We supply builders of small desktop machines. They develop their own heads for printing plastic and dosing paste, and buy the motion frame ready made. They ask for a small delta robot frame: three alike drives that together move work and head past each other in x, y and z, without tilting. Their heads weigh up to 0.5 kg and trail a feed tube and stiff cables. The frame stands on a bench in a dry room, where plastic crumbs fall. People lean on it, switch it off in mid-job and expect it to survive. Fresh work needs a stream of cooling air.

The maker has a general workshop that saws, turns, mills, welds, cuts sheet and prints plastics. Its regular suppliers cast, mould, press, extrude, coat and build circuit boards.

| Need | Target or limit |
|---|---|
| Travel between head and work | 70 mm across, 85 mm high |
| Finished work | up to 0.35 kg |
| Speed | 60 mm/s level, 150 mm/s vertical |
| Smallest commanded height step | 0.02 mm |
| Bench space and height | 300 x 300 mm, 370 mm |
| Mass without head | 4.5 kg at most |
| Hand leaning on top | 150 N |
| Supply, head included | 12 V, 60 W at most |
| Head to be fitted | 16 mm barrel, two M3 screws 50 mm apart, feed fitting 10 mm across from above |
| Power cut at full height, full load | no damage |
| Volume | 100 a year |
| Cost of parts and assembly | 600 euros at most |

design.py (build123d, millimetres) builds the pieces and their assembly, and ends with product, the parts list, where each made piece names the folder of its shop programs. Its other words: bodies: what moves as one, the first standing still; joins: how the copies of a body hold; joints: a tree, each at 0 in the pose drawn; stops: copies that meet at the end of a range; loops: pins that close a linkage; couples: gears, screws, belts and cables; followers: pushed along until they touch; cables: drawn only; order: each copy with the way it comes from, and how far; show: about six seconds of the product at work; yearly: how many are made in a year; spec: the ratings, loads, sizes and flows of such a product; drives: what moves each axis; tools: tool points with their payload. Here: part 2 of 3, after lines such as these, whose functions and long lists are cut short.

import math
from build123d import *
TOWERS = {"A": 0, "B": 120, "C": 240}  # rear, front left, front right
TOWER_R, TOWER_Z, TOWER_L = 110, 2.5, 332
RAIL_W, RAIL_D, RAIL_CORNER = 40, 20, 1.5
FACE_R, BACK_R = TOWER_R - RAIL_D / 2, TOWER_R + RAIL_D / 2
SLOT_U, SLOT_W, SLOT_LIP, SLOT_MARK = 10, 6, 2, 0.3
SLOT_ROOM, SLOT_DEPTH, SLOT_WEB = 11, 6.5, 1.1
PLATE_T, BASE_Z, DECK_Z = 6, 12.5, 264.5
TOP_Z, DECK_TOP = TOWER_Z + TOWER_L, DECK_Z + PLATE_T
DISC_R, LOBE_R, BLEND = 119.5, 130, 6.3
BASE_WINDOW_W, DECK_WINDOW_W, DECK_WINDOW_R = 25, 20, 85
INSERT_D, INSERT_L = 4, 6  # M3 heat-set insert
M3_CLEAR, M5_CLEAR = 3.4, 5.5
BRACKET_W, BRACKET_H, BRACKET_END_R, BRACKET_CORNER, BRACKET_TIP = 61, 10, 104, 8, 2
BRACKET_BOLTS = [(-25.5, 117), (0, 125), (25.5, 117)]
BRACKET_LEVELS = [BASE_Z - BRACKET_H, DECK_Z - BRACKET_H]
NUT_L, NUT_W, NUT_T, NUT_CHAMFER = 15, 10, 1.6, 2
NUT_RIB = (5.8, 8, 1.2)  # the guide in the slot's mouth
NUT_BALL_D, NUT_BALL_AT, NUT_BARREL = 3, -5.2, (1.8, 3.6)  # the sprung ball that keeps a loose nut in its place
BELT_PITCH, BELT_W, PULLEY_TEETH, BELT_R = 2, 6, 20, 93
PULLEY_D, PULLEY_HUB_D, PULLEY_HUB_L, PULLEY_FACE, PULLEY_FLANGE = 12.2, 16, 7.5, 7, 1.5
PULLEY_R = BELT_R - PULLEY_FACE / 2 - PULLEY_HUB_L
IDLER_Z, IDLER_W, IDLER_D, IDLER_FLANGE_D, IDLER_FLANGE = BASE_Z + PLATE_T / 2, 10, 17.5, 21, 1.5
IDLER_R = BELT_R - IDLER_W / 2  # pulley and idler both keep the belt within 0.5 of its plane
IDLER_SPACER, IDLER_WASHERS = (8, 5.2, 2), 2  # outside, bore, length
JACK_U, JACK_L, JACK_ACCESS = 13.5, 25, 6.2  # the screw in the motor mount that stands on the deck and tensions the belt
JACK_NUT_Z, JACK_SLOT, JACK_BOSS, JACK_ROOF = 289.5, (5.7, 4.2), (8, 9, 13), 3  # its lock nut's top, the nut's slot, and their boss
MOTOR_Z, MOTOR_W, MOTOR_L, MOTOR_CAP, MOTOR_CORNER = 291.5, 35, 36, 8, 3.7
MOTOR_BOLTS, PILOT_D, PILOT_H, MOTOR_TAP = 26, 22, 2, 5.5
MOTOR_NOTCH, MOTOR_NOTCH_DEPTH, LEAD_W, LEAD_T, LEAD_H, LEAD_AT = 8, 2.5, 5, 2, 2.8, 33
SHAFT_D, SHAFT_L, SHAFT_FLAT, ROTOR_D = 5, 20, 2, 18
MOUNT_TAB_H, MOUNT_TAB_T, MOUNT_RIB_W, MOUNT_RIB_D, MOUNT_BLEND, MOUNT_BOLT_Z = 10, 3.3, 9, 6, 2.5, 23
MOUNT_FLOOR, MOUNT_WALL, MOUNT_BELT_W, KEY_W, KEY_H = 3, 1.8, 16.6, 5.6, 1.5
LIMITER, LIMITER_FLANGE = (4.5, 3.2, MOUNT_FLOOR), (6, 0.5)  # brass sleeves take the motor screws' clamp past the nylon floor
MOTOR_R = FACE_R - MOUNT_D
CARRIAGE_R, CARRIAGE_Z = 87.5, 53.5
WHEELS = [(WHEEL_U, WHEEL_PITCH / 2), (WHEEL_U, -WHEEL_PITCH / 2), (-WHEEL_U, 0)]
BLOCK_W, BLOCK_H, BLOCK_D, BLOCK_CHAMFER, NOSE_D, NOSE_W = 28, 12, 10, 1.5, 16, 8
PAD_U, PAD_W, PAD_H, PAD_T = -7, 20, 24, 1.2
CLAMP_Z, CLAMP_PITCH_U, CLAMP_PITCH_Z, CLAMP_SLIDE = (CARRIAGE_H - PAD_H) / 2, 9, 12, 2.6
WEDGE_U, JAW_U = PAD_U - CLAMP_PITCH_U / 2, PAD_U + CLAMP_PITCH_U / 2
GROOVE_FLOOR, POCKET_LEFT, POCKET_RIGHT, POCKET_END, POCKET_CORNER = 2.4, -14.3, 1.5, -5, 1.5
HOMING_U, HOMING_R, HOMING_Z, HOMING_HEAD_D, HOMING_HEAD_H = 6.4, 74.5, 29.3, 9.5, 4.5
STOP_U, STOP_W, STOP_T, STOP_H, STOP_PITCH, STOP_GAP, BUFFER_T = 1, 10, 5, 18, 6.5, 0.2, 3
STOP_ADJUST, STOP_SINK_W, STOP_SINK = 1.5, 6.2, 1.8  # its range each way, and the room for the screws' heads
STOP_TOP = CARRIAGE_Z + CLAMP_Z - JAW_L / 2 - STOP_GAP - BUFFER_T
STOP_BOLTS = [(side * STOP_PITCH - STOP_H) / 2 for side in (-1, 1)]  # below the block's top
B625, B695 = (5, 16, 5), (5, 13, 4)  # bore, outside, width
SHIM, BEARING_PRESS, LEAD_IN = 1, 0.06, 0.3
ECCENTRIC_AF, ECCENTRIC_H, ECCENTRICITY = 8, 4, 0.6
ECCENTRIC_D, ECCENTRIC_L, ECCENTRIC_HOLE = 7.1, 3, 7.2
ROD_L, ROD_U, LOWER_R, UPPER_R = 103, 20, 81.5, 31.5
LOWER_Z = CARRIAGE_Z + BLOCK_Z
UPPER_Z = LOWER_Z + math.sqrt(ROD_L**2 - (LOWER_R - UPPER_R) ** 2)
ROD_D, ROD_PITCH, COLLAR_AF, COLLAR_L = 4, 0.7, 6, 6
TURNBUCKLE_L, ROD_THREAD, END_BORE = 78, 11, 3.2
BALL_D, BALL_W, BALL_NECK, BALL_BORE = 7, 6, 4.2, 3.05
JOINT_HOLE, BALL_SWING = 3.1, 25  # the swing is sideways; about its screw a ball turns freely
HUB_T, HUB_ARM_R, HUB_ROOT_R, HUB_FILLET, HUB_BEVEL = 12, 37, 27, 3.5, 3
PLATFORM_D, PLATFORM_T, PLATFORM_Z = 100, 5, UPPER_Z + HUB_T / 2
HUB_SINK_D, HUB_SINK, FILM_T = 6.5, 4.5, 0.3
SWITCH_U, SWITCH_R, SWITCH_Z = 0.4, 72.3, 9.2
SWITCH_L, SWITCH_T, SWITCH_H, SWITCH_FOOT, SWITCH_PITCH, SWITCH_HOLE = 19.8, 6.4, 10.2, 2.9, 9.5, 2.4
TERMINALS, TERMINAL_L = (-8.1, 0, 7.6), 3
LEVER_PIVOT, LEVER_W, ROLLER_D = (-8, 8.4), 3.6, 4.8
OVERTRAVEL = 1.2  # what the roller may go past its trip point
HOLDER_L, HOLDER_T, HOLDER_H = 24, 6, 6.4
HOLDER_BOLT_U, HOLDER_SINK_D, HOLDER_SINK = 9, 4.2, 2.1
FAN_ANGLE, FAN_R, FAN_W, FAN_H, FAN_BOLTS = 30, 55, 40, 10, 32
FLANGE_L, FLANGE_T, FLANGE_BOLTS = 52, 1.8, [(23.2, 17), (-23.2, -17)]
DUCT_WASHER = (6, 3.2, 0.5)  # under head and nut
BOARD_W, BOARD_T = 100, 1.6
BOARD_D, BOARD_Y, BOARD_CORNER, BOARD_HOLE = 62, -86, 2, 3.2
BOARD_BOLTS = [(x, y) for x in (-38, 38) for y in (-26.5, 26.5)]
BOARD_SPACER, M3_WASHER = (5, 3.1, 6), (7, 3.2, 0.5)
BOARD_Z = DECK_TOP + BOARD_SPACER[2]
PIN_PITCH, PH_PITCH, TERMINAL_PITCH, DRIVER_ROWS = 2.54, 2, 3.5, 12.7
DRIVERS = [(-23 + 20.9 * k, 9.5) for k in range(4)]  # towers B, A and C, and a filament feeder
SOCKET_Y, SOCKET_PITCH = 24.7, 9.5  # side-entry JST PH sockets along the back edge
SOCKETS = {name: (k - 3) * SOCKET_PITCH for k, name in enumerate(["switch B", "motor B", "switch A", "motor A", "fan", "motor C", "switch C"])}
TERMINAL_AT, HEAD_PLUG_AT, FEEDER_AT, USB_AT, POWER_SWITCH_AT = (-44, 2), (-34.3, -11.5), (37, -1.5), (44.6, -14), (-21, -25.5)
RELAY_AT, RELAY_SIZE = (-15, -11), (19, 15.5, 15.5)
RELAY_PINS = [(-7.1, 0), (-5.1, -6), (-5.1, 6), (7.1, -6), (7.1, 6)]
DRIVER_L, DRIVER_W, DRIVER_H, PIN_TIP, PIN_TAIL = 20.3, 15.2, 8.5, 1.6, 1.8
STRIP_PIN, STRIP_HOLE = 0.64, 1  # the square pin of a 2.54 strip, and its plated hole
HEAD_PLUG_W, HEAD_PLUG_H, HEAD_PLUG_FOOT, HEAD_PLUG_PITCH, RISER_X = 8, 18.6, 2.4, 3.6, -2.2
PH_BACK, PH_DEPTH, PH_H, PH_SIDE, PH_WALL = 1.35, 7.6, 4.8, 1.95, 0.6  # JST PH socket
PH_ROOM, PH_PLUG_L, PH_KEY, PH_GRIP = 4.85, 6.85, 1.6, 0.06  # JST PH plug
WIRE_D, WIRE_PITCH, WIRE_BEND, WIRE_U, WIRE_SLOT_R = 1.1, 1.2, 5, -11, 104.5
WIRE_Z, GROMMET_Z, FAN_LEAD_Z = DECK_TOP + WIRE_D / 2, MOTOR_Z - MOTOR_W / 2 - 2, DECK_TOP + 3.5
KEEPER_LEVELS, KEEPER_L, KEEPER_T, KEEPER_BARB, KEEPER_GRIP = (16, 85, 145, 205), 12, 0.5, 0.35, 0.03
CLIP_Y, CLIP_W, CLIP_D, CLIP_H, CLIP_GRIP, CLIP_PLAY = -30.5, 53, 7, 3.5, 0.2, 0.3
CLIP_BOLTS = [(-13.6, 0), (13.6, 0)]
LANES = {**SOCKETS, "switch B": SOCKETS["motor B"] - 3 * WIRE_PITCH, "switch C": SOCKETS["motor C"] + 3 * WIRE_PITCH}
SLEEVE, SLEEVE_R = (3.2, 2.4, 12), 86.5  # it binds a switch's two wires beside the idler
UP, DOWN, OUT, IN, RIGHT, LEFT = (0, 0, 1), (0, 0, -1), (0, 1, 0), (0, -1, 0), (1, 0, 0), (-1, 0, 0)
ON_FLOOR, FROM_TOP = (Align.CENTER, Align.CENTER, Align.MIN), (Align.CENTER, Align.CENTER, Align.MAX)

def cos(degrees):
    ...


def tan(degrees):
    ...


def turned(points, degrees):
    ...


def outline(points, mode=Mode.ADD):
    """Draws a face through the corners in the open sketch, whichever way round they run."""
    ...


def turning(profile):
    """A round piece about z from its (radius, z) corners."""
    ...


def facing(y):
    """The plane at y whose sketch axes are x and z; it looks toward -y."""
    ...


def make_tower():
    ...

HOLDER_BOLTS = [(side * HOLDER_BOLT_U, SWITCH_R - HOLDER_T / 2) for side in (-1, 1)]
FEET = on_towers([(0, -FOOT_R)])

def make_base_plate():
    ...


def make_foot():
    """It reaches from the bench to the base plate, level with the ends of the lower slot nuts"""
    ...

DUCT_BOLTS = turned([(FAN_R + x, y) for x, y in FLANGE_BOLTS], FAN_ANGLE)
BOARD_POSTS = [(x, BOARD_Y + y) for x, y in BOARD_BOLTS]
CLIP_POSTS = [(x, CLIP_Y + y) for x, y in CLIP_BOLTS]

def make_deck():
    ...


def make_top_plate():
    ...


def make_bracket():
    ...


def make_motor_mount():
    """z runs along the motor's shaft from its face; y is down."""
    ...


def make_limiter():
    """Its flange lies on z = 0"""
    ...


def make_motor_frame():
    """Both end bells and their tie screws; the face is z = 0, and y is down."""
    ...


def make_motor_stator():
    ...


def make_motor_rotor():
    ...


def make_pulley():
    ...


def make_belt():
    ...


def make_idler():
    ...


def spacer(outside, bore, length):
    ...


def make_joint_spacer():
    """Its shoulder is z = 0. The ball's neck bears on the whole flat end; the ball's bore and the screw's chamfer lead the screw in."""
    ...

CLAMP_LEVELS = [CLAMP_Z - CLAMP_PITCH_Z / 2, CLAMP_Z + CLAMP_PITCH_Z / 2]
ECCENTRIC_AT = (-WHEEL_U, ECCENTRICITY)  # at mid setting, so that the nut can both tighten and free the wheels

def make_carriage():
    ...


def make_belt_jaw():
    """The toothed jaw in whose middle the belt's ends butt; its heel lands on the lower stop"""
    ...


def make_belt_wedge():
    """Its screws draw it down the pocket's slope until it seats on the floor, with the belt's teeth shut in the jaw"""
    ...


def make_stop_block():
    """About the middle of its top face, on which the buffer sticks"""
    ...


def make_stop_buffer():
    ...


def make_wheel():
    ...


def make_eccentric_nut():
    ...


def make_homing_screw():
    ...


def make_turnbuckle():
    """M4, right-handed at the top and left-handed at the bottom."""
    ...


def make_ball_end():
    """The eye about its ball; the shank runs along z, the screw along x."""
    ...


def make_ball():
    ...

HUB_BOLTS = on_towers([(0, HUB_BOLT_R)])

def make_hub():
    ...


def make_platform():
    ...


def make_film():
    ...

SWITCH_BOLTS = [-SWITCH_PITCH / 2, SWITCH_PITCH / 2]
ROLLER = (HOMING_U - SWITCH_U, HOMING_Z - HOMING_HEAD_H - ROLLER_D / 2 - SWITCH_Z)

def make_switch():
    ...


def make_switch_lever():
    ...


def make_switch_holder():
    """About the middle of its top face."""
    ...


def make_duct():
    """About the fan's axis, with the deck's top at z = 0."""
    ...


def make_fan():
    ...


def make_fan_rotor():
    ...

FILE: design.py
# ---------------------------------------------------------------- controller


def spread(count, pitch):
    return [(k - (count - 1) / 2) * pitch for k in range(count)]


def ways_of(socket):
    return 4 if socket.startswith("motor") else 2


DRIVER_PINS = [(x, y) for x in spread(8, PIN_PITCH) for y in spread(2, DRIVER_ROWS)]
TERMINAL_PINS = [(0, y) for y in spread(4, TERMINAL_PITCH)]
HEAD_PINS = [(0, y) for y in spread(5, PIN_PITCH)]


def make_controller():
    with BuildPart() as board:
        with BuildSketch():
            RectangleRounded(BOARD_W, BOARD_D, BOARD_CORNER)
        extrude(amount=BOARD_T)
        with Locations(*BOARD_BOLTS):
            Hole(BOARD_HOLE / 2)
        for places, pins, drill in (DRIVERS, DRIVER_PINS, STRIP_HOLE), ([TERMINAL_AT], TERMINAL_PINS, 1.2), ([HEAD_PLUG_AT], HEAD_PINS, STRIP_HOLE), ([RELAY_AT], RELAY_PINS, 1.3):
            with Locations(*places), Locations(*pins):
                Hole(drill / 2)
        with Locations(*[(x + pin, SOCKET_Y) for name, x in SOCKETS.items() for pin in spread(ways_of(name), PH_PITCH)]):
            Hole(0.75 / 2)
    return board.part


# The parts on the board lie about the middle of their pins, on its top face.


def make_driver():
    with BuildPart() as driver:
        with GridLocations(0, DRIVER_ROWS, 1, 2):
            Box(DRIVER_L, DRIVER_W - DRIVER_ROWS, DRIVER_H, align=ON_FLOOR)
        with Locations((0, 0, DRIVER_H)):
            Box(DRIVER_L, DRIVER_W, BOARD_T, align=FROM_TOP)
            Box(5, 5, 0.9, align=ON_FLOOR)
            with Locations((-7, 0)):
                Cylinder(1.5, 1, align=ON_FLOOR)  # the current trimmer
        with Locations((0, 0, DRIVER_H + PIN_TIP)), Locations(*DRIVER_PINS):
            Box(STRIP_PIN, STRIP_PIN, PIN_TIP + DRIVER_H + BOARD_T + PIN_TAIL, align=FROM_TOP)
    return driver.part


def make_terminal():
    with BuildPart() as terminal:
        with BuildSketch(Plane.XZ):
            outline([(-3.2, 0), (3.8, 0), (3.8, 5), (2.7, 9.4), (1.9, 10.2), (-2.2, 10.2), (-3, 9.4), (-3, 6.6), (-3.8, 5.6), (-3.2, 5)])
        extrude(amount=2 * TERMINAL_PITCH, both=True)
        with Locations(*TERMINAL_PINS):
            Cylinder(0.45, BOARD_T + PIN_TAIL, align=FROM_TOP)
            with Locations((0, 0, 10.2)):
                Hole(1.3, 2)
            with Locations((-3.2, 0, 2.6)):
                Box(9, 2.4, 2.8, mode=Mode.SUBTRACT)
    return terminal.part


def make_head_socket():
    depth = len(HEAD_PINS) * PIN_PITCH
    with BuildPart() as socket:
        Box(PIN_PITCH, depth, HEAD_PLUG_FOOT, align=ON_FLOOR)
        with Locations((RISER_X, 0, HEAD_PLUG_FOOT)):
            Box(HEAD_PLUG_W, depth, HEAD_PLUG_H, align=(Align.MIN, Align.CENTER, Align.MIN))
            Box(BOARD_T, depth + 2, HEAD_PLUG_H, align=(Align.MAX, Align.CENTER, Align.MIN))
            with Locations((-BOARD_T, 0, HEAD_PLUG_H)):
                Box(0.9, 3, 1.8, align=(Align.MAX, Align.CENTER, Align.MAX))
            with Locations(*[(HEAD_PLUG_W / 2, -depth / 2, HEAD_PLUG_H / 2 + z) for z in spread(len(HEAD_PINS), HEAD_PLUG_PITCH)]):
                Box(5, depth, 1.6, mode=Mode.SUBTRACT)
        with Locations(*HEAD_PINS):
            Box(STRIP_PIN, STRIP_PIN, BOARD_T + PIN_TAIL, align=FROM_TOP)
    return socket.part


def make_relay():
    with BuildPart() as relay:
        Box(*RELAY_SIZE, align=ON_FLOOR)
        with Locations(*RELAY_PINS):
            Cylinder(0.5, BOARD_T + PIN_TAIL, align=FROM_TOP)
    return relay.part


PH_MOUTH = PH_DEPTH - PH_BACK
FROM_BACK = (Align.CENTER, Align.MIN, Align.CENTER)


def ph_plug(ways, grip=0.0):
    """It goes in toward -y; the rib on top is its key."""
    width = (ways - 1) * PH_PITCH + 2 * PH_SIDE
    with BuildPart() as plug:
        with Locations((0, PH_MOUTH - PH_ROOM, PH_H / 2)):
            Box(width - 2 * PH_WALL + grip, PH_PLUG_L, PH_H - 2 * PH_WALL, align=FROM_BACK)
            with Locations((0, 0, PH_WALL)):
                Box(PH_KEY, PH_PLUG_L, PH_H - 2 * PH_WALL, align=FROM_BACK)
            with Locations((0, PH_PLUG_L - 1)):
                Box(width, 1, PH_H - PH_WALL, align=FROM_BACK)
        with Locations(*[facing(PH_MOUTH - PH_ROOM + PH_PLUG_L) * Pos(x, PH_H / 2) for x in spread(ways, PH_PITCH)]):
            Cylinder(0.7, 2, align=ON_FLOOR, mode=Mode.SUBTRACT)
    return plug.part


def ph_socket(ways):
    with BuildPart() as socket:
        with Locations((0, -PH_BACK, PH_H / 2)):
            Box((ways - 1) * PH_PITCH + 2 * PH_SIDE, PH_DEPTH, PH_H, align=FROM_BACK)
        add(ph_plug(ways), mode=Mode.SUBTRACT)
        with GridLocations(PH_PITCH, 0, ways, 1):
            Cylinder(0.28, BOARD_T + PIN_TAIL, align=FROM_TOP)
    return socket.part


def make_keeper():
    """It snaps flush into a slot's mouth, toward +y, and keeps the switch's wires off the belt"""
    side, depth = SLOT_W / 2 + KEEPER_GRIP, SLOT_LIP + 1
    half = [(side, 0), (side, SLOT_LIP), (side + KEEPER_BARB, SLOT_LIP), (side - KEEPER_T / 2, depth), (side - KEEPER_T, depth), (side - KEEPER_T, KEEPER_T)]
    with BuildPart() as keeper:
        with BuildSketch():
            outline(half + [(-x, y) for x, y in reversed(half)])
        extrude(amount=KEEPER_L / 2, both=True)
    return keeper.part


def make_wire_clip():
    """A bar with a groove for each lead, shallower than its wires, so that it pinches them all to the deck"""
    with BuildPart() as clip:
        Box(CLIP_W, CLIP_D, CLIP_H, align=ON_FLOOR)
        for name, x in LANES.items():
            with Locations((x, 0)):
                Box(ways_of(name) * WIRE_PITCH + CLIP_PLAY, CLIP_D, WIRE_D - CLIP_GRIP, align=ON_FLOOR, mode=Mode.SUBTRACT)
        with Locations(*CLIP_BOLTS):
            Hole(M3_CLEAR / 2)
    return clip.part


# ---------------------------------------------------------------- standard parts


def screw(d, length, head, key=0.0, cross=0.0):
    """head: its (radius, z) corners from the shank outward; key: the hexagon socket; cross: the recess's width."""
    tip, top = 0.12 * d, head[-1][1]
    with BuildPart() as piece:
        add(turning([(0, -length), (d / 2 - tip, -length), (d / 2, tip - length), *head, (0, top)]))
        with BuildSketch(Plane.XY.offset(top)):
            if key:
                RegularPolygon(key / 2, 6, major_radius=False)
            else:
                Rectangle(cross, 0.2 * d)
                Rectangle(0.2 * d, cross)
        extrude(amount=-0.45 * d, mode=Mode.SUBTRACT)
    return piece.part


def button_screw(d, length):
    wide, high, key = {3: (5.7, 1.65, 2), 5: (9.5, 2.75, 3)}[d]
    with BuildPart() as piece:
        with BuildSketch(Plane.XZ):
            with BuildLine():
                dome = ThreePointArc((wide / 2, 0.15 * high), (0.375 * wide, 0.68 * high), (0.2 * wide, high))
                Polyline(dome @ 1, (0, high), (0, -length), (0.38 * d, -length), (d / 2, 0.12 * d - length), (d / 2, 0), (wide / 2, 0), dome @ 0)
            make_face()
        revolve(axis=Axis.Z)
        with BuildSketch(Plane.XY.offset(high)):
            RegularPolygon(key / 2, 6, major_radius=False)
        extrude(amount=-0.6 * high, mode=Mode.SUBTRACT)
    return piece.part


def pan_screw(d, length):
    wide, high = {2: (4, 1.6), 2.9: (5.5, 2.4), 3: (5.6, 2.4)}[d]
    return screw(d, length, [(d / 2, 0), (wide / 2, 0), (wide / 2, 0.45 * high), (0.43 * wide, 0.8 * high), (0.29 * wide, high)], cross=d)


def cap_screw(d, length):
    wide, key = {2: (3.8, 1.5), 3: (5.5, 2.5)}[d]
    return screw(d, length, [(d / 2, 0), (wide / 2, 0), (wide / 2, 0.9 * d), (0.46 * wide, d)], key=key)


def set_screw(d, length):
    return screw(d, length, [(d / 2, 0)], key=d / 2)


def nut(d, flats, high, collar=0.0):
    corner, edge = flats / 2 / cos(30), 0.06 * flats
    with BuildPart() as piece:
        add(turning([(d / 2, 0), (flats / 2, 0), (corner, edge), (corner, high - edge), (flats / 2, high), (d / 2, high)]))
        with BuildSketch():
            RegularPolygon(flats / 2, 6, major_radius=False)
        extrude(amount=high, mode=Mode.INTERSECT)
        if collar:
            add(turning([(d / 2, high), (0.47 * flats, high), (0.4 * flats, high + collar), (d / 2, high + collar)]))
    return piece.part


def heat_insert(d):
    with BuildPart() as piece:
        Cylinder(INSERT_D / 2, INSERT_L, align=FROM_TOP)
        Hole(d / 2)
    return piece.part


def make_slot_nut():
    """It bears on the slot's lips with z = 0, and lies along y. Its sprung ball is drawn pressed in by the slot's floor"""
    with BuildPart() as piece:
        with BuildSketch() as plate:
            Rectangle(NUT_W, NUT_L)
            chamfer(plate.vertices(), NUT_CHAMFER)
        extrude(amount=-NUT_T)
        Cylinder(3.2, 2 * NUT_T, align=FROM_TOP)
        Box(*NUT_RIB, align=ON_FLOOR)
        with Locations((0, NUT_BALL_AT)):
            Cylinder(*NUT_BARREL, align=FROM_TOP)
            with Locations((0, 0, SLOT_LIP - SLOT_DEPTH + NUT_BALL_D / 2 - SLOT_MARK / 10)):
                Sphere(NUT_BALL_D / 2)
        Hole(5 / 2)
    return piece.part


def inner_ring(bearing):
    bore, outside, width = bearing
    return spacer(bore + 0.32 * (outside - bore), bore, width)


def outer_ring(bearing):
    """With its shields, which lie 0.3 below the faces."""
    bore, outside, width = bearing
    gap, race = (bore + 0.33 * (outside - bore)) / 2, 0.4 * outside
    return turning([(gap, 0.3), (race, 0.3), (race, 0), (outside / 2, 0), (outside / 2, width), (race, width), (race, width - 0.3), (gap, width - 0.3)])


# ---------------------------------------------------------------- places


def aim(u, r, z, way=UP, x=None):
    """The place at (u, r, z) whose z points that way; its x runs across the tower if it can."""
    return Plane((u, r, z), x_dir=x or (OUT if abs(way[0]) > 0.5 else RIGHT), z_dir=way).location


def each(*places):
    """The places on tower A, then on B, then on C."""
    return [Rot(0, 0, angle) * place for angle in TOWERS.values() for place in places]


SIDES = (-1, 1)
# (tower, level, u, r, the way its head looks); tower C has no screws on its front side
BRACKET_SCREWS = [(tower, level + BRACKET_H / 2, *spot) for level in BRACKET_LEVELS for tower in TOWERS
                  for spot in [(-SLOT_U, LOBE_R, OUT), (SLOT_U, LOBE_R, OUT), (-BRACKET_W / 2, TOWER_R, LEFT), (BRACKET_W / 2, TOWER_R, RIGHT)]
                  if (tower, spot[2]) != ("C", RIGHT)]
NUT_DEPTH = {OUT: LOBE_R - BACK_R + SLOT_LIP, LEFT: (BRACKET_W - RAIL_W) / 2 + SLOT_LIP, RIGHT: (BRACKET_W - RAIL_W) / 2 + SLOT_LIP}
WHEEL_SPOTS = [(u, CARRIAGE_Z + z) for u, z in WHEELS]
WHEEL_BEARINGS = [FACE_R - SHIM / 2 - B625[2], FACE_R + SHIM / 2]
WHEEL_OUTSIDE = WHEEL_BEARINGS[1] + B625[2]
IDLER_BEARINGS = [IDLER_R, IDLER_R + IDLER_W - B695[2]]
IDLER_SPACERS = [IDLER_R - IDLER_SPACER[2], *[r + B695[2] for r in IDLER_BEARINGS]]
LEAN = Vector(0, UPPER_R - LOWER_R, UPPER_Z - LOWER_Z).normalized()
RODS = [aim(side * ROD_U, LOWER_R, LOWER_Z, tuple(LEAN)) for side in SIDES]
JOINT_LEVELS = [(LOWER_R, LOWER_Z), (UPPER_R, UPPER_Z)]
BALL_OUTSIDE = ROD_U + BALL_W / 2
MOTOR = aim(0, MOTOR_R, MOTOR_Z, OUT)
FAN = Rot(0, 0, FAN_ANGLE) * Pos(FAN_R, 0, DECK_TOP)
BOARD = Pos(0, BOARD_Y, BOARD_Z)
ON_BOARD = BOARD * Pos(0, 0, BOARD_T)
GROMMET_R, TAG_R, TAG_Z = MOTOR_R - LEAD_AT - LEAD_T / 2, SWITCH_R + SWITCH_T / 2 + 0.8, SWITCH_Z - SWITCH_FOOT - TERMINAL_L + 0.6
SOCKET_PLACES = {ways: [ON_BOARD * Pos(x, SOCKET_Y) for name, x in SOCKETS.items() if ways_of(name) == ways] for ways in (2, 4)}


def corners(pitch):
    return [(x * pitch / 2, y * pitch / 2) for x in SIDES for y in SIDES]


if __name__ == "__main__":
    tower, bracket, slot_nut, mount = make_tower(), make_bracket(), make_slot_nut(), make_motor_mount()
    motor_frame, stator, rotor, pulley, belt = make_motor_frame(), make_motor_stator(), make_motor_rotor(), make_pulley(), make_belt()
    idler, idler_spacer, carriage, jaw, wedge = make_idler(), spacer(*IDLER_SPACER), make_carriage(), make_belt_jaw(), make_belt_wedge()
    wheel, eccentric, homing_screw = make_wheel(), make_eccentric_nut(), make_homing_screw()
    turnbuckle, ball_end, ball, joint_spacer = make_turnbuckle(), make_ball_end(), make_ball(), make_joint_spacer()
    switch, lever, holder, board_spacer = make_switch(), make_switch_lever(), make_switch_holder(), spacer(*BOARD_SPACER)
    m5x8, m5x16, m5x25, m5x35 = (button_screw(5, length) for length in (8, 16, 25, 35))
    m3x16, m3x8, m3x14, m3x55 = button_screw(3, 16), cap_screw(3, 8), button_screw(3, 14), cap_screw(3, 55)
    m2x10, m2x14, fan_screw, grub = cap_screw(2, 10), pan_screw(2, 14), pan_screw(2.9, 16), set_screw(3, 5)
    clamp_screw, platform_screw, m3_washer = pan_screw(3, 10), cap_screw(3, 12), spacer(*M3_WASHER)
    m5_locknut, m3_locknut, m3_nut, m2_nut, shim = nut(5, 8, 4.7, 1.5), nut(3, 5.5, 2.4, 1.6), nut(3, 5.5, 2.4), nut(2, 4, 1.6), spacer(10, 5.3, SHIM)
    inner_625, outer_625, inner_695, outer_695 = inner_ring(B625), outer_ring(B625), inner_ring(B695), outer_ring(B695)
    keeper, sleeve, clip_screw = make_keeper(), spacer(*SLEEVE), pan_screw(2.9, 9.5)
    stop_block, stop_buffer, jack_screw, insert = make_stop_block(), make_stop_buffer(), button_screw(3, JACK_L), heat_insert(3)
    limiter, duct_washer, stop_screw, foot = make_limiter(), spacer(*DUCT_WASHER), button_screw(3, 8), make_foot()
    driver, socket_2, socket_4, plug_2, plug_4 = make_driver(), ph_socket(2), ph_socket(4), ph_plug(2, PH_GRIP), ph_plug(4, PH_GRIP)
    bracket_screws = [(Rot(0, 0, TOWERS[name]) * aim(u, r, z, way, Vector(DOWN).cross(Vector(way))), NUT_DEPTH[way]) for name, z, u, r, way in BRACKET_SCREWS]
    wheel_bearings = each(*[aim(u, r, z, OUT) for u, z in WHEEL_SPOTS for r in WHEEL_BEARINGS])
    idler_bearings = each(*[aim(0, r, IDLER_Z, OUT) for r in IDLER_BEARINGS])
    motor_bolts = each(*[MOTOR * Pos(x, y, MOUNT_FLOOR) for x, y in corners(MOTOR_BOLTS)])

    assembly = Compound(children=[
        Pos(0, 0, BASE_Z) * make_base_plate(),  # Base plate-1
        *[Pos(x, y, 0) * foot for x, y in FEET],  # Foot
        *[Pos(x, y, BASE_Z + PLATE_T) * m5x16 for x, y in FEET],  # Foot screw
        Pos(0, 0, DECK_Z) * make_deck(),  # Deck-1
        *[Pos(x, y, DECK_TOP) * insert for x, y in BOARD_POSTS],  # Deck insert
        Pos(0, 0, TOP_Z) * make_top_plate(),  # Top plate-1
        *[p * tower for p in each(Pos(0, TOWER_R, TOWER_Z))],  # Tower
        *[p * bracket for z in BRACKET_LEVELS for p in each(Pos(0, TOWER_R, z))],  # Tower bracket
        *[p * m5x16 for p, depth in bracket_screws],  # Bracket screw
        *[p * Pos(0, 0, -depth) * slot_nut for p, depth in bracket_screws],  # Slot nut
        *[p * m5x16 for z in (BASE_Z, DECK_Z) for p in each(*[Pos(u, r, z + PLATE_T) for u, r in BRACKET_BOLTS])],  # Plate screw
        *[p * m5x16 for p in each(Pos(SLOT_U, TOWER_R, TOP_Z + PLATE_T))],  # Top screw
        *[p * mount for p in each(MOTOR)],  # Motor mount
        *[p * m5x8 for p in each(aim(-SLOT_U, FACE_R - MOUNT_TAB_T, MOTOR_Z + MOUNT_BOLT_Z, IN))],  # Mount screw
        *[p * slot_nut for p in each(aim(-SLOT_U, FACE_R + SLOT_LIP, MOTOR_Z + MOUNT_BOLT_Z, IN))],  # Mount nut
        *[p * jack_screw for p in each(Pos(JACK_U, BELT_R, DECK_TOP + JACK_L))],  # Tension screw
        *[p * m3_locknut for p in each(aim(JACK_U, BELT_R, JACK_NUT_Z, DOWN, OUT))],  # Tension nut
        *[p * motor_frame for p in each(MOTOR)],  # Motor frame
        *[p * stator for p in each(MOTOR)],  # Motor stator
        *[p * rotor for p in each(MOTOR)],  # Motor rotor
        *[p * limiter for p in motor_bolts],  # Motor sleeve
        *[p * Pos(0, 0, LIMITER_FLANGE[1]) * m3x8 for p in motor_bolts],  # Motor screw
        *[p * pulley for p in each(aim(0, PULLEY_R, MOTOR_Z, OUT))],  # Pulley
        *[p * grub for p in each(Pos(0, PULLEY_R + PULLEY_HUB_L / 2, MOTOR_Z + SHAFT_FLAT + 5))],  # Pulley screw
        *[p * belt for p in each(Pos(0, BELT_R, 0))],  # Belt
        *[p * idler for p in each(aim(0, IDLER_R + IDLER_W / 2, IDLER_Z, OUT))],  # Idler
        *[p * inner_695 for p in idler_bearings],  # Idler inner ring
        *[p * outer_695 for p in idler_bearings],  # Idler outer ring
        *[p * idler_spacer for p in each(*[aim(0, r, IDLER_Z, OUT) for r in IDLER_SPACERS])],  # Idler spacer
        *[p * shim for p in each(*[aim(0, IDLER_SPACERS[0] - k * SHIM, IDLER_Z, IN) for k in range(IDLER_WASHERS)])],  # Idler washer
        *[p * m5x35 for p in each(aim(0, IDLER_SPACERS[0] - IDLER_WASHERS * SHIM, IDLER_Z, IN))],  # Idler screw
        *[p * carriage for p in each(Pos(0, CARRIAGE_R, CARRIAGE_Z))],  # Carriage
        *[p * jaw for p in each(aim(JAW_U, CARRIAGE_R + GROOVE_FLOOR, CARRIAGE_Z + CLAMP_Z, OUT))],  # Belt jaw
        *[p * wedge for p in each(aim(WEDGE_U, CARRIAGE_R + GROOVE_FLOOR, CARRIAGE_Z + CLAMP_Z, OUT))],  # Belt wedge
        *[p * clamp_screw for p in each(*[aim(u, CARRIAGE_R - PAD_T, CARRIAGE_Z + z, IN) for u in (JAW_U, WEDGE_U) for z in CLAMP_LEVELS])],  # Clamp screw
        *[p * stop_block for p in each(Pos(STOP_U, FACE_R - STOP_T / 2, STOP_TOP))],  # Stop block
        *[p * stop_buffer for p in each(Pos(STOP_U, FACE_R - STOP_T / 2, STOP_TOP))],  # Stop buffer
        *[p * stop_screw for p in each(*[aim(STOP_U, FACE_R - STOP_T + STOP_SINK, STOP_TOP + z, IN) for z in STOP_BOLTS])],  # Stop screw
        *[p * wheel for p in each(*[aim(u, FACE_R, z, OUT) for u, z in WHEEL_SPOTS])],  # V wheel
        *[p * inner_625 for p in wheel_bearings],  # Wheel inner ring
        *[p * outer_625 for p in wheel_bearings],  # Wheel outer ring
        *[p * shim for p in each(*[aim(u, r - SHIM, z, OUT) for u, z in WHEEL_SPOTS for r in WHEEL_BEARINGS])],  # Wheel shim
        *[p * m5x25 for p in each(*[aim(u, CARRIAGE_R, z, IN) if u > 0 else aim(u, WHEEL_OUTSIDE, z, OUT) for u, z in WHEEL_SPOTS])],  # Wheel screw
        *[p * m5_locknut for p in each(*[aim(u, WHEEL_OUTSIDE, z, OUT, UP) for u, z in WHEEL_SPOTS[:2]])],  # Wheel nut
        *[p * eccentric for p in each(aim(ECCENTRIC_AT[0], CARRIAGE_R, CARRIAGE_Z + ECCENTRIC_AT[1], IN, DOWN))],  # Eccentric nut
        *[p * homing_screw for p in each(aim(HOMING_U, HOMING_R, HOMING_Z, DOWN))],  # Homing screw
        *[p * turnbuckle for p in each(*[rod * Pos(0, 0, ROD_L / 2) for rod in RODS])],  # Turnbuckle
        *[p * ball_end for p in each(*[rod * end for rod in RODS for end in (Pos(), Pos(0, 0, ROD_L) * Rot(180, 0, 0))])],  # Ball end
        *[p * ball for p in each(*[aim(side * ROD_U, r, z, RIGHT) for side in SIDES for r, z in JOINT_LEVELS])],  # Ball
        *[p * joint_spacer for p in each(*[aim(side * BLOCK_W / 2, r, z, (side, 0, 0)) for side in SIDES for r, z in JOINT_LEVELS])],  # Joint spacer
        *[p * m3x55 for p in each(aim(BALL_OUTSIDE, LOWER_R, LOWER_Z, RIGHT))],  # Lower joint screw
        *[p * m3_locknut for p in each(aim(-BALL_OUTSIDE, LOWER_R, LOWER_Z, LEFT, UP))],  # Lower joint nut
        *[p * m3x16 for p in each(*[aim(side * BALL_OUTSIDE, UPPER_R, UPPER_Z, (side, 0, 0)) for side in SIDES])],  # Upper joint screw
        Pos(0, 0, UPPER_Z) * make_hub(),  # Hub-1
        Pos(0, 0, PLATFORM_Z) * make_platform(),  # Platform-1
        *[aim(x, y, UPPER_Z - HUB_T / 2 + HUB_SINK, DOWN) * platform_screw for x, y in HUB_BOLTS],  # Platform screw
        Pos(0, 0, PLATFORM_Z + PLATFORM_T) * make_film(),  # Print film-1
        *[p * holder for p in each(Pos(0, SWITCH_R - HOLDER_T / 2, BASE_Z))],  # Switch holder
        *[p * m2x10 for p in each(*[aim(u, r, BASE_Z - HOLDER_H + HOLDER_SINK, DOWN) for u, r in HOLDER_BOLTS])],  # Holder screw
        *[p * switch for p in each(Pos(SWITCH_U, SWITCH_R, SWITCH_Z))],  # Home switch
        *[p * lever for p in each(Pos(SWITCH_U, SWITCH_R, SWITCH_Z))],  # Switch lever
        *[p * m2x14 for p in each(*[aim(SWITCH_U + x, SWITCH_R + SWITCH_T, SWITCH_Z, OUT) for x in SWITCH_BOLTS])],  # Switch screw
        *[p * m2_nut for p in each(*[aim(SWITCH_U + x, SWITCH_R - HOLDER_T, SWITCH_Z, IN, UP) for x in SWITCH_BOLTS])],  # Switch nut
        FAN * make_duct(),  # Duct-1
        *[Pos(x, y, z) * duct_washer for z in (DECK_Z - DUCT_WASHER[2], DECK_TOP + FLANGE_T) for x, y in DUCT_BOLTS],  # Duct washer
        *[aim(x, y, DECK_Z - DUCT_WASHER[2], DOWN) * m3x16 for x, y in DUCT_BOLTS],  # Duct screw
        *[FAN * Pos(x, y, FLANGE_T + DUCT_WASHER[2]) * Rot(0, 0, 90) * m3_nut for x, y in FLANGE_BOLTS],  # Duct nut
        FAN * Pos(0, 0, FLANGE_T) * make_fan(),  # Fan-1
        FAN * Pos(0, 0, FLANGE_T) * make_fan_rotor(),  # Fan rotor-1
        *[FAN * Pos(x, y, FLANGE_T + FAN_H) * fan_screw for x, y in corners(FAN_BOLTS)],  # Fan screw
        BOARD * make_controller(),  # Controller-1
        *[Pos(x, y, DECK_TOP) * board_spacer for x, y in BOARD_POSTS],  # Board spacer
        *[Pos(x, y, BOARD_Z + BOARD_T) * m3_washer for x, y in BOARD_POSTS],  # Board washer
        *[Pos(x, y, BOARD_Z + BOARD_T + M3_WASHER[2]) * m3x14 for x, y in BOARD_POSTS],  # Board screw
        *[ON_BOARD * Pos(x, y) * driver for x, y in DRIVERS],  # Stepper driver
        ON_BOARD * Pos(*TERMINAL_AT) * make_terminal(),  # Supply terminal-1
        ON_BOARD * Pos(*HEAD_PLUG_AT) * make_head_socket(),  # Head socket-1
        ON_BOARD * Pos(*RELAY_AT) * make_relay(),  # Brake relay-1
        *[p * socket_4 for p in SOCKET_PLACES[4]],  # Four-way socket
        *[p * socket_2 for p in SOCKET_PLACES[2]],  # Two-way socket
        *[p * plug_4 for p in SOCKET_PLACES[4]],  # Four-way plug
        *[p * plug_2 for p in SOCKET_PLACES[2]],  # Two-way plug
        *[p * keeper for p in each(*[Pos(-SLOT_U, FACE_R, z) for z in KEEPER_LEVELS])],  # Wire keeper
        *[p * sleeve for p in each(aim(WIRE_U, SLEEVE_R, TAG_Z, OUT))],  # Wire sleeve
        Pos(0, CLIP_Y, DECK_TOP) * make_wire_clip(),  # Wire clip-1
        *[Pos(x, y, DECK_TOP + CLIP_H) * clip_screw for x, y in CLIP_POSTS],  # Clip screw
    ])


# ---------------------------------------------------------------- the product


def made(folder, material, finish, **more):
    return {"folder": folder, "material": material, "finish": finish, **more}

def thread(male, d, pitch, start, end):
    return {"male": male, "d": d, "pitch": pitch, "from": start, "to": end}


ALUMINIUM, ACETAL, SATIN, BLUE, BRIGHT = "aluminium 6061-T6", "acetal (POM)", "#c9c8bd anodised aluminium", "#1414f0 plastic", "stainless steel"
MOTOR_UNIT = "stepper motor NEMA 14, 35 x 36, 200 steps, 0.14 N m, 1 A, 2.7 ohm, 4.3 mH"
SWITCH_UNIT = f"microswitch with roller lever, subminiature, {OVERTRAVEL} overtravel, 3 A 30 V"
END_UNIT = "rod end for M4 turnbuckles, nylon, untapped, with hollow ball of 3 bore"
FAN_UNIT = "fan 40 x 10 with brushless motor, 12 V 1 W"
SLOT_NUT = {"bought": "T-slot nut M5 with spring ball, 15 x 10, for a 6 slot", "material": "steel", "finish": "#1414f0 paint", "grams": 2,
            "threads": [thread(False, 5, 0.8, [0, 0, NUT_RIB[2]], [0, 0, -2 * NUT_T])]}

# Tightening on plastic, for 15 MPa under head or washer at most: M5 on a plate or mount 0.7 N m, the duct's M3 0.15, M2 0.04.
# Metal on metal: motor, board, platform and joint screws 0.5 N m (130 MPa on a brass joint spacer), clamp and stop screws 0.8.
# Plate, top, mount, motor, pulley, clamp, stop, upper joint, platform, duct and switch screws and the lone wheel's axle
# go in with thread locker, which is not listed as a join
PIECES = {
    # The plates are tough, for the narrow webs beside the towers.
    "Base plate": made("base_plate", ALUMINIUM, "#1414f0 anodised aluminium"),  # stiff, for the feet
    "Foot": made("foot", ACETAL, "white plastic"),
    "Deck": made("deck", ACETAL, BLUE),
    "Top plate": made("top_plate", ACETAL, BLUE),
    "Tower": made("tower", "aluminium 6063-T6", SATIN),
    "Tower bracket": made("tower_bracket", ALUMINIUM, SATIN),
    "Motor mount": made("motor_mount", "PA12", BLUE),
    "Idler": made("idler", ACETAL, "white plastic"),
    "Carriage": made("carriage", ALUMINIUM, "#e0e0d4 anodised aluminium"),
    "Belt jaw": made("belt_jaw", ALUMINIUM, "aluminium"),
    "Belt wedge": made("belt_wedge", ALUMINIUM, "aluminium"),
    "V wheel": made("v_wheel", ACETAL, "white plastic"),
    "Stop block": made("stop_block", ALUMINIUM, "aluminium"),
    "Joint spacer": made("joint_spacer", "brass C360", "brass"),
    "Hub": made("hub", ALUMINIUM, "#f0f0e8 anodised aluminium"),
    "Platform": made("platform", ALUMINIUM, "#f0f0e8 anodised aluminium"),
    "Switch holder": made("switch_holder", "PA12", "#ffff20 plastic"),
    "Duct": made("duct", "PA12", "white plastic"),
    "Controller": made("controller", "FR4", "white plastic"),
    "Wire clip": made("wire_clip", "PA12", "white plastic"),
    "Idler spacer": {"bought": "plain spacer for M5, 8 across, 2 long", "material": "aluminium", "finish": "aluminium", "grams": 0.2},
    "Board spacer": {"bought": "plain spacer for M3, 5 across, 6 long", "material": "aluminium", "finish": "aluminium", "grams": 0.2},
    "Eccentric nut": {"bought": "eccentric nut M5 for V-wheel carriages, 8 across flats, 7.1 boss", "material": "stainless steel", "finish": BRIGHT, "grams": 1.6,
                      "threads": [thread(False, 5, 0.8, [ECCENTRICITY, 0, -ECCENTRIC_L], [ECCENTRICITY, 0, ECCENTRIC_H])]},
    "Stop buffer": {"bought": "self-adhesive polyurethane rubber strip, 92 Shore A, 10 x 3, cut to 5", "material": "rubber", "finish": "black rubber", "grams": 0.2},
    "Motor frame": {"bought": MOTOR_UNIT, "material": "aluminium", "finish": "#f2f2f2 paint", "grams": 35,
                    "threads": [thread(False, 3, 0.5, [x, y, 0], [x, y, -MOTOR_TAP]) for x, y in corners(MOTOR_BOLTS)]},
    "Motor stator": {"bought": MOTOR_UNIT, "material": "steel", "finish": "#4a4d4b paint", "grams": 100},
    "Motor rotor": {"bought": MOTOR_UNIT, "material": "steel", "finish": "steel", "grams": 45},
    "Pulley": {"bought": "timing pulley GT2, 20 teeth, 5 bore", "material": "aluminium", "finish": "aluminium", "grams": 6,
               "threads": [thread(False, 3, 0.5, [0, -SHAFT_D / 2, PULLEY_HUB_L / 2], [0, -PULLEY_HUB_D / 2, PULLEY_HUB_L / 2])]},
    "Belt": {"bought": "timing belt GT2 x 6, glass cord, cut to 604", "material": "rubber", "finish": "black rubber", "grams": 5},
    # Each end of a turnbuckle forms its own thread, right- or left-handed, in a ball end's plain bore; the nylon then locks it.
    "Turnbuckle": {"bought": "model-car turnbuckle M4 x 78, right and left hand", "material": "steel", "finish": "blackened steel", "grams": 8.5,
                   "threads": [thread(True, ROD_D, -ROD_PITCH, [0, 0, side * (TURNBUCKLE_L / 2 - ROD_THREAD)], [0, 0, side * TURNBUCKLE_L / 2]) for side in SIDES]},
    "Ball end": {"bought": END_UNIT, "material": "PA6", "finish": "#1c1c1a plastic", "grams": 0.6},
    "Ball": {"bought": END_UNIT, "material": "steel", "finish": "blackened steel", "grams": 1},
    "Home switch": {"bought": SWITCH_UNIT, "material": "PBT", "finish": "#5a5a58 plastic", "grams": 1.6},
    "Switch lever": {"bought": SWITCH_UNIT, "material": "stainless steel", "finish": "#c01818 plastic", "grams": 0.3},
    "Fan": {"bought": FAN_UNIT, "material": "PBT", "finish": "#20f020 plastic", "grams": 10},
    "Fan rotor": {"bought": FAN_UNIT, "material": "PBT", "finish": "#20f020 plastic", "grams": 5},
    "Print film": {"bought": "self-adhesive PEI print film, 100 round", "material": "PEI", "finish": "white plastic", "grams": 3},
    "Homing screw": {"bought": "knurled thumb screw M3x16 with nylon locking patch", "material": "steel", "finish": "black plastic", "grams": 1.5,
                     "threads": [thread(True, 3, 0.5, [0, 0, 0], [0, 0, -16])]},
    "Motor sleeve": {"bought": "flanged compression limiter for M3, knurled, 4.5 across, 3 long", "material": "brass", "finish": "brass", "grams": 0.3},
    "Duct washer": {"bought": "small washer M3, ISO 7092", "material": "stainless steel", "finish": BRIGHT, "grams": 0.1},
    # The module pulls out of its two soldered strips; drawn as one piece with them
    "Stepper driver": {"bought": "A4988 stepper driver module on two 8-way strips, 35 V 1 A", "material": "FR4", "finish": "#c0bfb4 plastic", "grams": 3},
    "Supply terminal": {"bought": "screw terminal block, 4-way, 3.5 pitch, 17 A", "material": "PA66", "finish": "#28f080 plastic", "grams": 3},
    "Brake relay": {"bought": "relay with 5 V coil and changeover contact, 10 A, 19 x 15.5 x 15.5", "material": "PBT", "finish": "black plastic", "grams": 10},
    "Head socket": {"bought": "upright 5-way socket on a pin strip, 3 A", "material": "PA66", "finish": "white plastic", "grams": 3},
    **{name: {"bought": f"JST PH {kind}, 2 A", "material": "PA66", "finish": "white plastic", "grams": 0.3} for name, kind in {
        "Four-way socket": "side-entry socket S4B-PH-K", "Two-way socket": "side-entry socket S2B-PH-K",
        "Four-way plug": "plug PHR-4", "Two-way plug": "plug PHR-2"}.items()},
    "Wire keeper": {"bought": "slot cover strip for a 6 slot, cut to 12", "material": "PP", "finish": "#c9c8bd plastic", "grams": 0.1, "flexible": True},
    "Wire sleeve": {"bought": "heat-shrink sleeve, 2.4 bore when shrunk, cut to 12", "material": "HDPE", "finish": "black plastic", "grams": 0.1},
    "Deck insert": {"bought": "INSERT M3x6", "finish": "brass"},
    "Slot nut": SLOT_NUT,
    "Mount nut": SLOT_NUT,
    "Upper joint screw": {"bought": "ISO7380 M3x16", "finish": "blackened steel"},
    "Lower joint screw": {"bought": "ISO4762 M3x55", "finish": BRIGHT},  # the first stock length that passes its nut's collar
    **{name: {"bought": size, "finish": BRIGHT} for name, size in {
        "Foot screw": "ISO7380 M5x16", "Bracket screw": "ISO7380 M5x16", "Plate screw": "ISO7380 M5x16", "Top screw": "ISO7380 M5x16", "Mount screw": "ISO7380 M5x8",
        "Wheel screw": "ISO7380 M5x25", "Idler screw": "ISO7380 M5x35", "Duct screw": "ISO7380 M3x16", "Motor screw": "ISO4762 M3x8",
        "Holder screw": "ISO4762 M2x10", "Board screw": "ISO7380 M3x14", "Board washer": "ISO7089 M3", "Switch screw": "ISO7045 M2x14",
        "Platform screw": "ISO4762 M3x12", "Pulley screw": "ISO4026 M3x5", "Fan screw": "TAPPING 2.9x16", "Wheel nut": "ISO7040 M5",
        "Lower joint nut": "ISO10511 M3", "Duct nut": "ISO4032 M3", "Switch nut": "ISO4032 M2", "Wheel shim": "ISO7089 M5", "Idler washer": "ISO7089 M5",
        "Tension screw": "ISO7380 M3x25", "Tension nut": "ISO10511 M3", "Clamp screw": "ISO7045 M3x10", "Stop screw": "ISO7380 M3x8", "Clip screw": "TAPPING 2.9x9.5",
        "Wheel inner ring": "BEARING 625", "Wheel outer ring": "BEARING 625", "Idler inner ring": "BEARING 695", "Idler outer ring": "BEARING 695"}.items()},
}


def of(piece, tower, count=1, skip=0):
    """The names of the copies on one tower."""
    return [f"{piece}-{skip + list(TOWERS).index(tower) * count + k + 1}" for k in range(count)]


def numbered(piece, count):
    return [f"{piece}-{k + 1}" for k in range(count)]


def at(tower, u, r, z):
    return [*turned([(u, r)], TOWERS[tower])[0], z]


def put(copies, tower, way, travel):
    return {"put": copies, "from": at(tower, *way), "travel": travel}


def one_by_one(copies, tower, way, travel):
    return [put([copy], tower, way, travel) for copy in copies]


def carriages(x, y, z):
    """How far each carriage stands above home when the platform is at (x, y, z) from its own."""
    heights = {}
    for t, angle in TOWERS.items():
        u, r = turned([(x, y)], -angle)[0]
        heights[f"carriage {t}"] = round(z + UPPER_Z - LOWER_Z - math.sqrt(ROD_L**2 - u**2 - (LOWER_R - UPPER_R - r) ** 2), 2)
    return heights


# The carriages move together, as in any delta: the controller keeps the platform within the work space, which ends under the duct.
# A carriage is highest, 129 above home, with the platform at the top of that space and furthest from its tower.
# The space begins at WORK_Z above home, since a carriage stands 11.9 lower when the platform is at the edge toward its tower.
WORK_D, WORK_H, WORK_Z = 70, 85, 12
TRAVEL = math.ceil(carriages(0, -WORK_D / 2, WORK_Z + WORK_H)["carriage A"])
DRIVE_FORCE, HOLD_FORCE, DRIVE_SPEED = 15, 22, 150  # 0.14 N m on the pulley's 6.37 pitch radius holds 22 N, and 15 N in microsteps
LEVER_OVER = round(math.degrees(OVERTRAVEL / (ROLLER[0] - LEVER_PIVOT[0])), 1)
bodies, joins, joints, stops, loops, couples, followers, drives = {"frame": []}, [], [], [], [], [], [], []
bodies["platform"] = ["Hub-1", "Platform-1", "Print film-1", *numbered("Platform screw", 3)]
for t in TOWERS:
    slide, radial, across = f"carriage {t}", at(t, *OUT), at(t, *RIGHT)
    balls, spacers, ends = of("Ball", t, 4), of("Joint spacer", t, 4), of("Ball end", t, 4)
    bodies[slide] = balls[::2] + spacers[::2] + [copy for piece, count in {
        "Carriage": 1, "Belt jaw": 1, "Belt wedge": 1, "Clamp screw": 4, "Wheel inner ring": 6, "Wheel shim": 6, "Wheel screw": 3, "Wheel nut": 2,
        "Eccentric nut": 1, "Homing screw": 1, "Lower joint screw": 1, "Lower joint nut": 1}.items() for copy in of(piece, t, count)]
    bodies["platform"] += balls[1::2] + spacers[1::2] + of("Upper joint screw", t, 2)
    joints.append({"name": slide, "type": "slide", "on": "frame", "moves": slide, "at": at(t, 0, FACE_R, CARRIAGE_Z), "axis": UP, "range": [-STOP_GAP, TRAVEL]})
    stops.append({"joint": slide, "at": -STOP_GAP, "between": of("Belt jaw", t) + of("Stop buffer", t)})
    joins.append([*of("Stop buffer", t), *of("Stop block", t), "glue"])
    drives.append({"joint": slide, "by": of("Motor frame", t) + of("Motor rotor", t), "rated": DRIVE_FORCE, "peak": HOLD_FORCE, "speed": DRIVE_SPEED})
    for k, (u, z) in enumerate(WHEEL_SPOTS):
        name, copy, rings = f"wheel {t}{k + 1}", of("V wheel", t, 3)[k], of("Wheel outer ring", t, 6)[2 * k:2 * k + 2]
        bodies[name] = [copy, *rings]
        joins += [[ring, copy, "press"] for ring in rings]
        joints.append({"name": name, "type": "hinge", "on": slide, "moves": name, "at": at(t, u, FACE_R, z), "axis": radial})
        # The wheels drive nothing; they roll on the rail, pressed on by the eccentric nut.
        couples.append({"follows": name, "drive": slide, "between": [copy, *of("Tower", t)], "friction": True})
    bodies[f"pulley {t}"] = of("Motor rotor", t) + of("Pulley", t) + of("Pulley screw", t)
    bodies[f"idler {t}"] = of("Idler", t) + of("Idler outer ring", t, 2)
    joins += [[ring, *of("Idler", t), "press"] for ring in of("Idler outer ring", t, 2)]
    for name, z in (f"pulley {t}", MOTOR_Z), (f"idler {t}", IDLER_Z):
        joints.append({"name": name, "type": "hinge", "on": "frame", "moves": name, "at": at(t, 0, BELT_R, z), "axis": radial})
    # The belt is an open length whose two ends travel with the jaw; it is drawn closed and still
    couples.append({"follows": f"pulley {t}", "drive": slide, "ratio": 360 / (PULLEY_TEETH * BELT_PITCH),
                    "between": of("Pulley", t) + of("Belt jaw", t), "belt": of("Belt", t)[0]})
    couples.append({"follows": f"idler {t}", "drive": f"pulley {t}", "between": of("Idler", t) + of("Pulley", t), "belt": of("Belt", t)[0]})
    joins += [[copy, *of("Tower", t), "snap"] for copy in of("Wire keeper", t, len(KEEPER_LEVELS))]
    joins += [[copy, *of("Motor mount", t), "press"] for copy in of("Motor sleeve", t, 4)]  # pressed in hot
    bodies[f"lever {t}"] = of("Switch lever", t)
    # At home the homing screw holds the lever at its trip point, with overtravel below it; the switch's own spring lifts it.
    joints.append({"name": f"lever {t}", "type": "hinge", "on": "frame", "moves": f"lever {t}", "axis": at(t, *IN), "range": [-LEVER_OVER, 8],
                   "at": at(t, SWITCH_U + LEVER_PIVOT[0], SWITCH_R + SWITCH_T / 2, SWITCH_Z + LEVER_PIVOT[1])})
    followers.append({"joint": f"lever {t}", "between": of("Switch lever", t) + of("Homing screw", t), "toward": 1})
    for k, side in enumerate(SIDES):
        rod, upper = f"rod {t}{k + 1}", at(t, side * ROD_U, UPPER_R, UPPER_Z)
        bodies[rod] = [of("Turnbuckle", t, 2)[k], *ends[2 * k:2 * k + 2]]
        joints.append({"name": rod, "type": "ball", "on": slide, "moves": rod, "at": at(t, side * ROD_U, LOWER_R, LOWER_Z), "axis": across, "range": [-BALL_SWING, BALL_SWING]})
        if rod == "rod A1":
            joints.append({"name": "platform", "type": "ball", "on": rod, "moves": "platform", "at": upper, "axis": across, "range": [-BALL_SWING, BALL_SWING]})
        else:
            loops.append({"between": [rod, "platform"], "type": "ball", "at": upper, "axis": across})
bodies["fan"] = ["Fan rotor-1"]
joints.append({"name": "fan", "type": "hinge", "on": "frame", "moves": "fan", "at": list(FAN.position), "axis": UP})
drives.append({"joint": "fan", "by": ["Fan-1", "Fan rotor-1"], "rated": 0.0003, "peak": 0.0006, "speed": 36000})
joins.append(["Print film-1", "Platform-1", "glue"])
inserts = numbered("Deck insert", len(BOARD_POSTS))
joins += [[insert, "Deck-1", "press"] for insert in inserts]  # pressed in hot
sockets = numbered("Four-way socket", 3) + numbered("Two-way socket", 4)
plugs = numbered("Four-way plug", 3) + numbered("Two-way plug", 4)
board_parts = [*numbered("Stepper driver", 4), "Supply terminal-1", "Head socket-1", "Brake relay-1", *sockets]
joins += [[part, "Controller-1", "solder"] for part in board_parts]
joins += [[plug, socket, "press"] for plug, socket in zip(plugs, sockets)]  # a friction lock that fingers undo


def bearing_pair(kind, tower, count, k, between, body):
    """Steps that press two bearings into a wheel, with a shim or spacer between them."""
    rings = list(zip(of(f"{kind} inner ring", tower, count), of(f"{kind} outer ring", tower, count)))[2 * k:2 * k + 2]
    return [{"put": [body]}, put(list(rings[0]), tower, IN, 10), put([between], tower, OUT, 10), put(list(rings[1]), tower, OUT, 10)]


def bracket_steps(tower, level, nuts_from, travel):
    mine = [(k + 1, way) for k, (name, z, u, r, way) in enumerate(BRACKET_SCREWS) if name == tower and abs(z - level) < BRACKET_H]
    return [put([f"Slot nut-{k}" for k, way in mine], tower, nuts_from, travel)], [put([f"Bracket screw-{k}"], tower, way, 20) for k, way in mine]


# The frame is built from the deck outward, so that each belt is clamped in plain view and then laid, as a slack loop, round pulley and idler.
duct_washers = numbered("Duct washer", 4)
order = [{"group": "deck", "steps": [
    {"put": ["Deck-1"]}, put(inserts, "A", UP, 10), put(["Duct-1"], "A", UP, 40), put(duct_washers[:2], "A", DOWN, 5),
    put(numbered("Duct screw", 2), "A", DOWN, 20), put(duct_washers[2:], "A", UP, 12), put(numbered("Duct nut", 2), "A", UP, 12),
    put(["Fan-1", "Fan rotor-1"], "A", UP, 15), put(numbered("Fan screw", 4), "A", UP, 20)]}, {"put": ["@deck"]}]
for t in TOWERS:
    shims, axles, clamp, spacers = of("Wheel shim", t, 6), of("Wheel screw", t, 3), of("Clamp screw", t, 4), of("Joint spacer", t, 4)
    nuts, screws = bracket_steps(t, BRACKET_LEVELS[1], UP, 90)
    order += [{"group": f"wheel {t}{k + 1}", "steps": bearing_pair("Wheel", t, 6, k, shims[2 * k + 1], copy)} for k, copy in enumerate(of("V wheel", t, 3))]
    order += [
        {"group": f"carriage {t}", "steps": [
            {"put": of("Carriage", t)}, put(of("Belt jaw", t), t, OUT, 12), put(clamp[:2], t, IN, 14),
            {"put": of("Belt", t), "in_place": "threaded"},  # both ends are laid in the open jaw, six teeth each
            put(of("Belt wedge", t), t, OUT, 12), put(clamp[2:], t, IN, 14), put(spacers[:1], t, LEFT, 5), put(spacers[2:3], t, RIGHT, 5),
            put(axles[:2], t, IN, 30), put(of("Eccentric nut", t), t, IN, 10), put(shims[::2], t, OUT, 25),
            *one_by_one([f"@wheel {t}{k + 1}" for k in range(3)], t, OUT, 25), put(of("Wheel nut", t, 2), t, OUT, 12), put(axles[2:], t, OUT, 30)]},
        {"group": f"tower {t}", "steps": [
            {"put": of("Tower", t)}, put(of("Stop block", t), t, IN, 10), put(of("Stop screw", t, 2), t, IN, 14), put(of("Stop buffer", t), t, IN, 10),
            put([f"@carriage {t}"], t, UP, TOWER_L), *nuts, put(of("Tower bracket", t, skip=3), t, OUT, 25), *screws]},
        put([f"@tower {t}"], t, DOWN, 100), put(of("Plate screw", t, 3, skip=9), t, UP, 20),
        put(of("Wire keeper", t, len(KEEPER_LEVELS)), t, IN, 3.5)]  # over the switch's wires, which are laid in the slot first
for t in TOWERS:
    spacers = of("Idler spacer", t, 3)
    order += [
        {"group": f"mount {t}", "steps": [{"put": of("Motor mount", t)}, put(of("Motor sleeve", t, 4), t, OUT, 25), put(of("Tension nut", t), t, OUT, 12)]},
        {"group": f"motor {t}", "steps": [{"put": of("Motor frame", t) + of("Motor stator", t) + of("Motor rotor", t)},
                                          put(of("Pulley", t), t, OUT, 20), put(of("Pulley screw", t), t, UP, 10),
                                          put([f"@mount {t}"], t, OUT, 25), put(of("Motor screw", t, 4), t, OUT, 30)]},
        # The slack loop goes over the pulley through the mount's open side; then the skirt drops into the deck's window.
        {"put": [f"@motor {t}"], "path": [[0, 0, 5], at(t, 0, -16, 0)]}, put(of("Mount nut", t), t, UP, 35), put(of("Mount screw", t), t, IN, 10),
        {"group": f"idler {t}", "steps": bearing_pair("Idler", t, 2, 0, spacers[1], *of("Idler", t))},
        {"group": f"idler axle {t}", "steps": [{"put": of("Idler screw", t)}, *one_by_one(of("Idler washer", t, IDLER_WASHERS)[::-1], t, OUT, 40),
                                               *one_by_one([spacers[0], f"@idler {t}", spacers[2]], t, OUT, 40)]},
        put([f"@idler axle {t}"], t, IN, 25), put(of("Homing screw", t), t, DOWN, 20),
        # Turned from above, it lifts the mount until, at home, the return run sounds 69 Hz: 12 N a run, within the 28 N that the motor's shaft bears.
        # Then the mount's screw is tightened; the tension stays on this one, and its nut locks it.
        put(of("Tension screw", t), t, UP, 42)]
hub_steps = [{"put": ["Hub-1"]}]
for t in TOWERS:
    balls, spacers, ends = of("Ball", t, 4), of("Joint spacer", t, 4), of("Ball end", t, 4)
    for k, side in enumerate(SIDES):
        order.append({"group": f"rod {t}{k + 1}", "steps": [
            {"put": [of("Turnbuckle", t, 2)[k]]}, put([ends[2 * k], balls[2 * k]], t, tuple(-LEAN), 15), put([ends[2 * k + 1], balls[2 * k + 1]], t, tuple(LEAN), 15)]})
        hub_steps += [put([copy], t, (side, 0, 0), 18) for copy in (spacers[2 * k + 1], f"@rod {t}{k + 1}", of("Upper joint screw", t, 2)[k])]
order += [{"group": "platform", "steps": [*hub_steps, put(["Platform-1"], "A", UP, 10), put(numbered("Platform screw", 3), "A", DOWN, 18), put(["Print film-1"], "A", UP, 5)]},
          put(["@platform"], "A", DOWN, 150)]
base_steps = [{"put": ["Base plate-1"]}, put(numbered("Foot", 3), "A", DOWN, 15), put(numbered("Foot screw", 3), "A", UP, 20)]
for t in TOWERS:
    order += [put(of("Lower joint screw", t), t, RIGHT, 57), put(of("Lower joint nut", t), t, LEFT, 12),
              {"group": f"switch {t}", "steps": [{"put": of("Switch holder", t)}, put(of("Home switch", t) + of("Switch lever", t), t, OUT, 10),
                                                 put(of("Switch screw", t, 2), t, OUT, 20), put(of("Switch nut", t, 2), t, IN, 10)]}]
    base_steps += [put(of("Tower bracket", t), t, DOWN, 15), put(of("Plate screw", t, 3), t, UP, 20),
                   put([f"@switch {t}"], t, DOWN, 25), put(of("Holder screw", t, 2), t, DOWN, 15)]
order += [{"group": "base", "steps": base_steps}, put(["@base"], "A", DOWN, 30)]
for t in TOWERS:
    nuts, screws = bracket_steps(t, BRACKET_LEVELS[0], DOWN, 20)
    order += [*nuts, *screws, put(of("Wire sleeve", t), t, DOWN, 5)]
order += [put(["Wire clip-1"], "A", UP, 5), put(numbered("Clip screw", 2), "A", UP, 12)]
order += [{"group": "controller", "steps": [{"put": ["Controller-1"]}, put(board_parts, "A", UP, 10)]},
          put(numbered("Board spacer", 4), "A", UP, 10), put(["@controller"], "A", UP, 20), put(numbered("Board washer", 4), "A", UP, 5),
          put(numbered("Board screw", 4), "A", UP, 16), put(plugs, "A", OUT, 7), put(["Top plate-1"], "A", UP, 10), put(numbered("Top screw", 3), "A", UP, 20)]


def wire(path, colour):
    """A wire through the corners of path, each rounded off."""
    points = [Vector(*corner) for corner in path]
    ways = [(b - a).normalized() for a, b in zip(points, points[1:])]
    through = [(points[0], ways[0])]
    for corner, before, after in zip(points[1:], ways, ways[1:]):
        reach = WIRE_BEND * tan(before.get_angle(after) / 2)
        through += [(corner - before * reach, before), (corner + after * reach, after)]
    through.append((points[-1], ways[-1]))
    return {"d": WIRE_D, "finish": f"{colour} plastic", "through": [["frame", list(point), list(way)] for point, way in through]}


def ribbon(socket, plan):
    """The corners of wires that run side by side over the deck, and fan out as they rise into their plug."""
    x, mouth, level = SOCKETS[socket], BOARD_Y + SOCKET_Y + PH_MOUTH, BOARD_Z + BOARD_T + PH_H / 2
    path = [Vector(*(*corner, WIRE_Z)[:3]) for corner in [*plan, (x, mouth + 13)]]
    lefts = [Vector(a.Y - b.Y, b.X - a.X).normalized() for a, b in zip(path, path[1:])]
    mitres = [(a + b) / (1 + a.dot(b)) for a, b in zip(lefts[:1] + lefts, lefts + lefts[-1:])]
    return [[corner + mitre * k * WIRE_PITCH for corner, mitre in zip(path, mitres)] + [(x + k * PH_PITCH, mouth + y, level) for y in (6, 0.1)]
            for k in spread(ways_of(socket), 1)]


MOTOR_WAYS = {"A": [(0, 24), (11.5, 9), (11.5, -7), (0, -20)], "B": [(SOCKETS["motor B"], -11)], "C": [(SOCKETS["motor C"], -11)]}
PAST_SKIRT, TURN_Y, PAST_CLIP = DECK_WINDOW_R - 3, -17.5, CLIP_Y - CLIP_D / 2 - 3
SWITCH_WAYS = {"A": [(-12, 9), (-12, -9), (LANES["switch A"], -24)], "B": [(LANES["switch B"], TURN_Y), (LANES["switch B"], PAST_CLIP)],
               "C": [at("C", 8, 52, WIRE_Z), (LANES["switch C"], TURN_Y), (LANES["switch C"], PAST_CLIP)]}
TAG_TURNS = [(78, 82), (81.4, 81.4)]  # the r at which each wire of a switch turns toward the slot's line, and into it
cables = []
for t in TOWERS:
    cables += map(wire, ribbon(f"motor {t}", [at(t, 0, GROMMET_R, GROMMET_Z), *MOTOR_WAYS[t]]), ("blue", "red", "green", "black"))
    pair = ribbon(f"switch {t}", [at(t, WIRE_U, WIRE_SLOT_R, WIRE_Z), at(t, WIRE_U, PAST_SKIRT, WIRE_Z), *SWITCH_WAYS[t]])
    for tag, side, turns, above, colour in zip(TERMINALS[::2], spread(2, WIRE_PITCH), TAG_TURNS, pair, ("black", "white")):
        below = [(SWITCH_U + tag, TAG_R), (SWITCH_U + tag, turns[0]), (WIRE_U + side, turns[1]), (WIRE_U + side, WIRE_SLOT_R)]
        cables.append(wire([at(t, u, r, TAG_Z) for u, r in below] + above, colour))
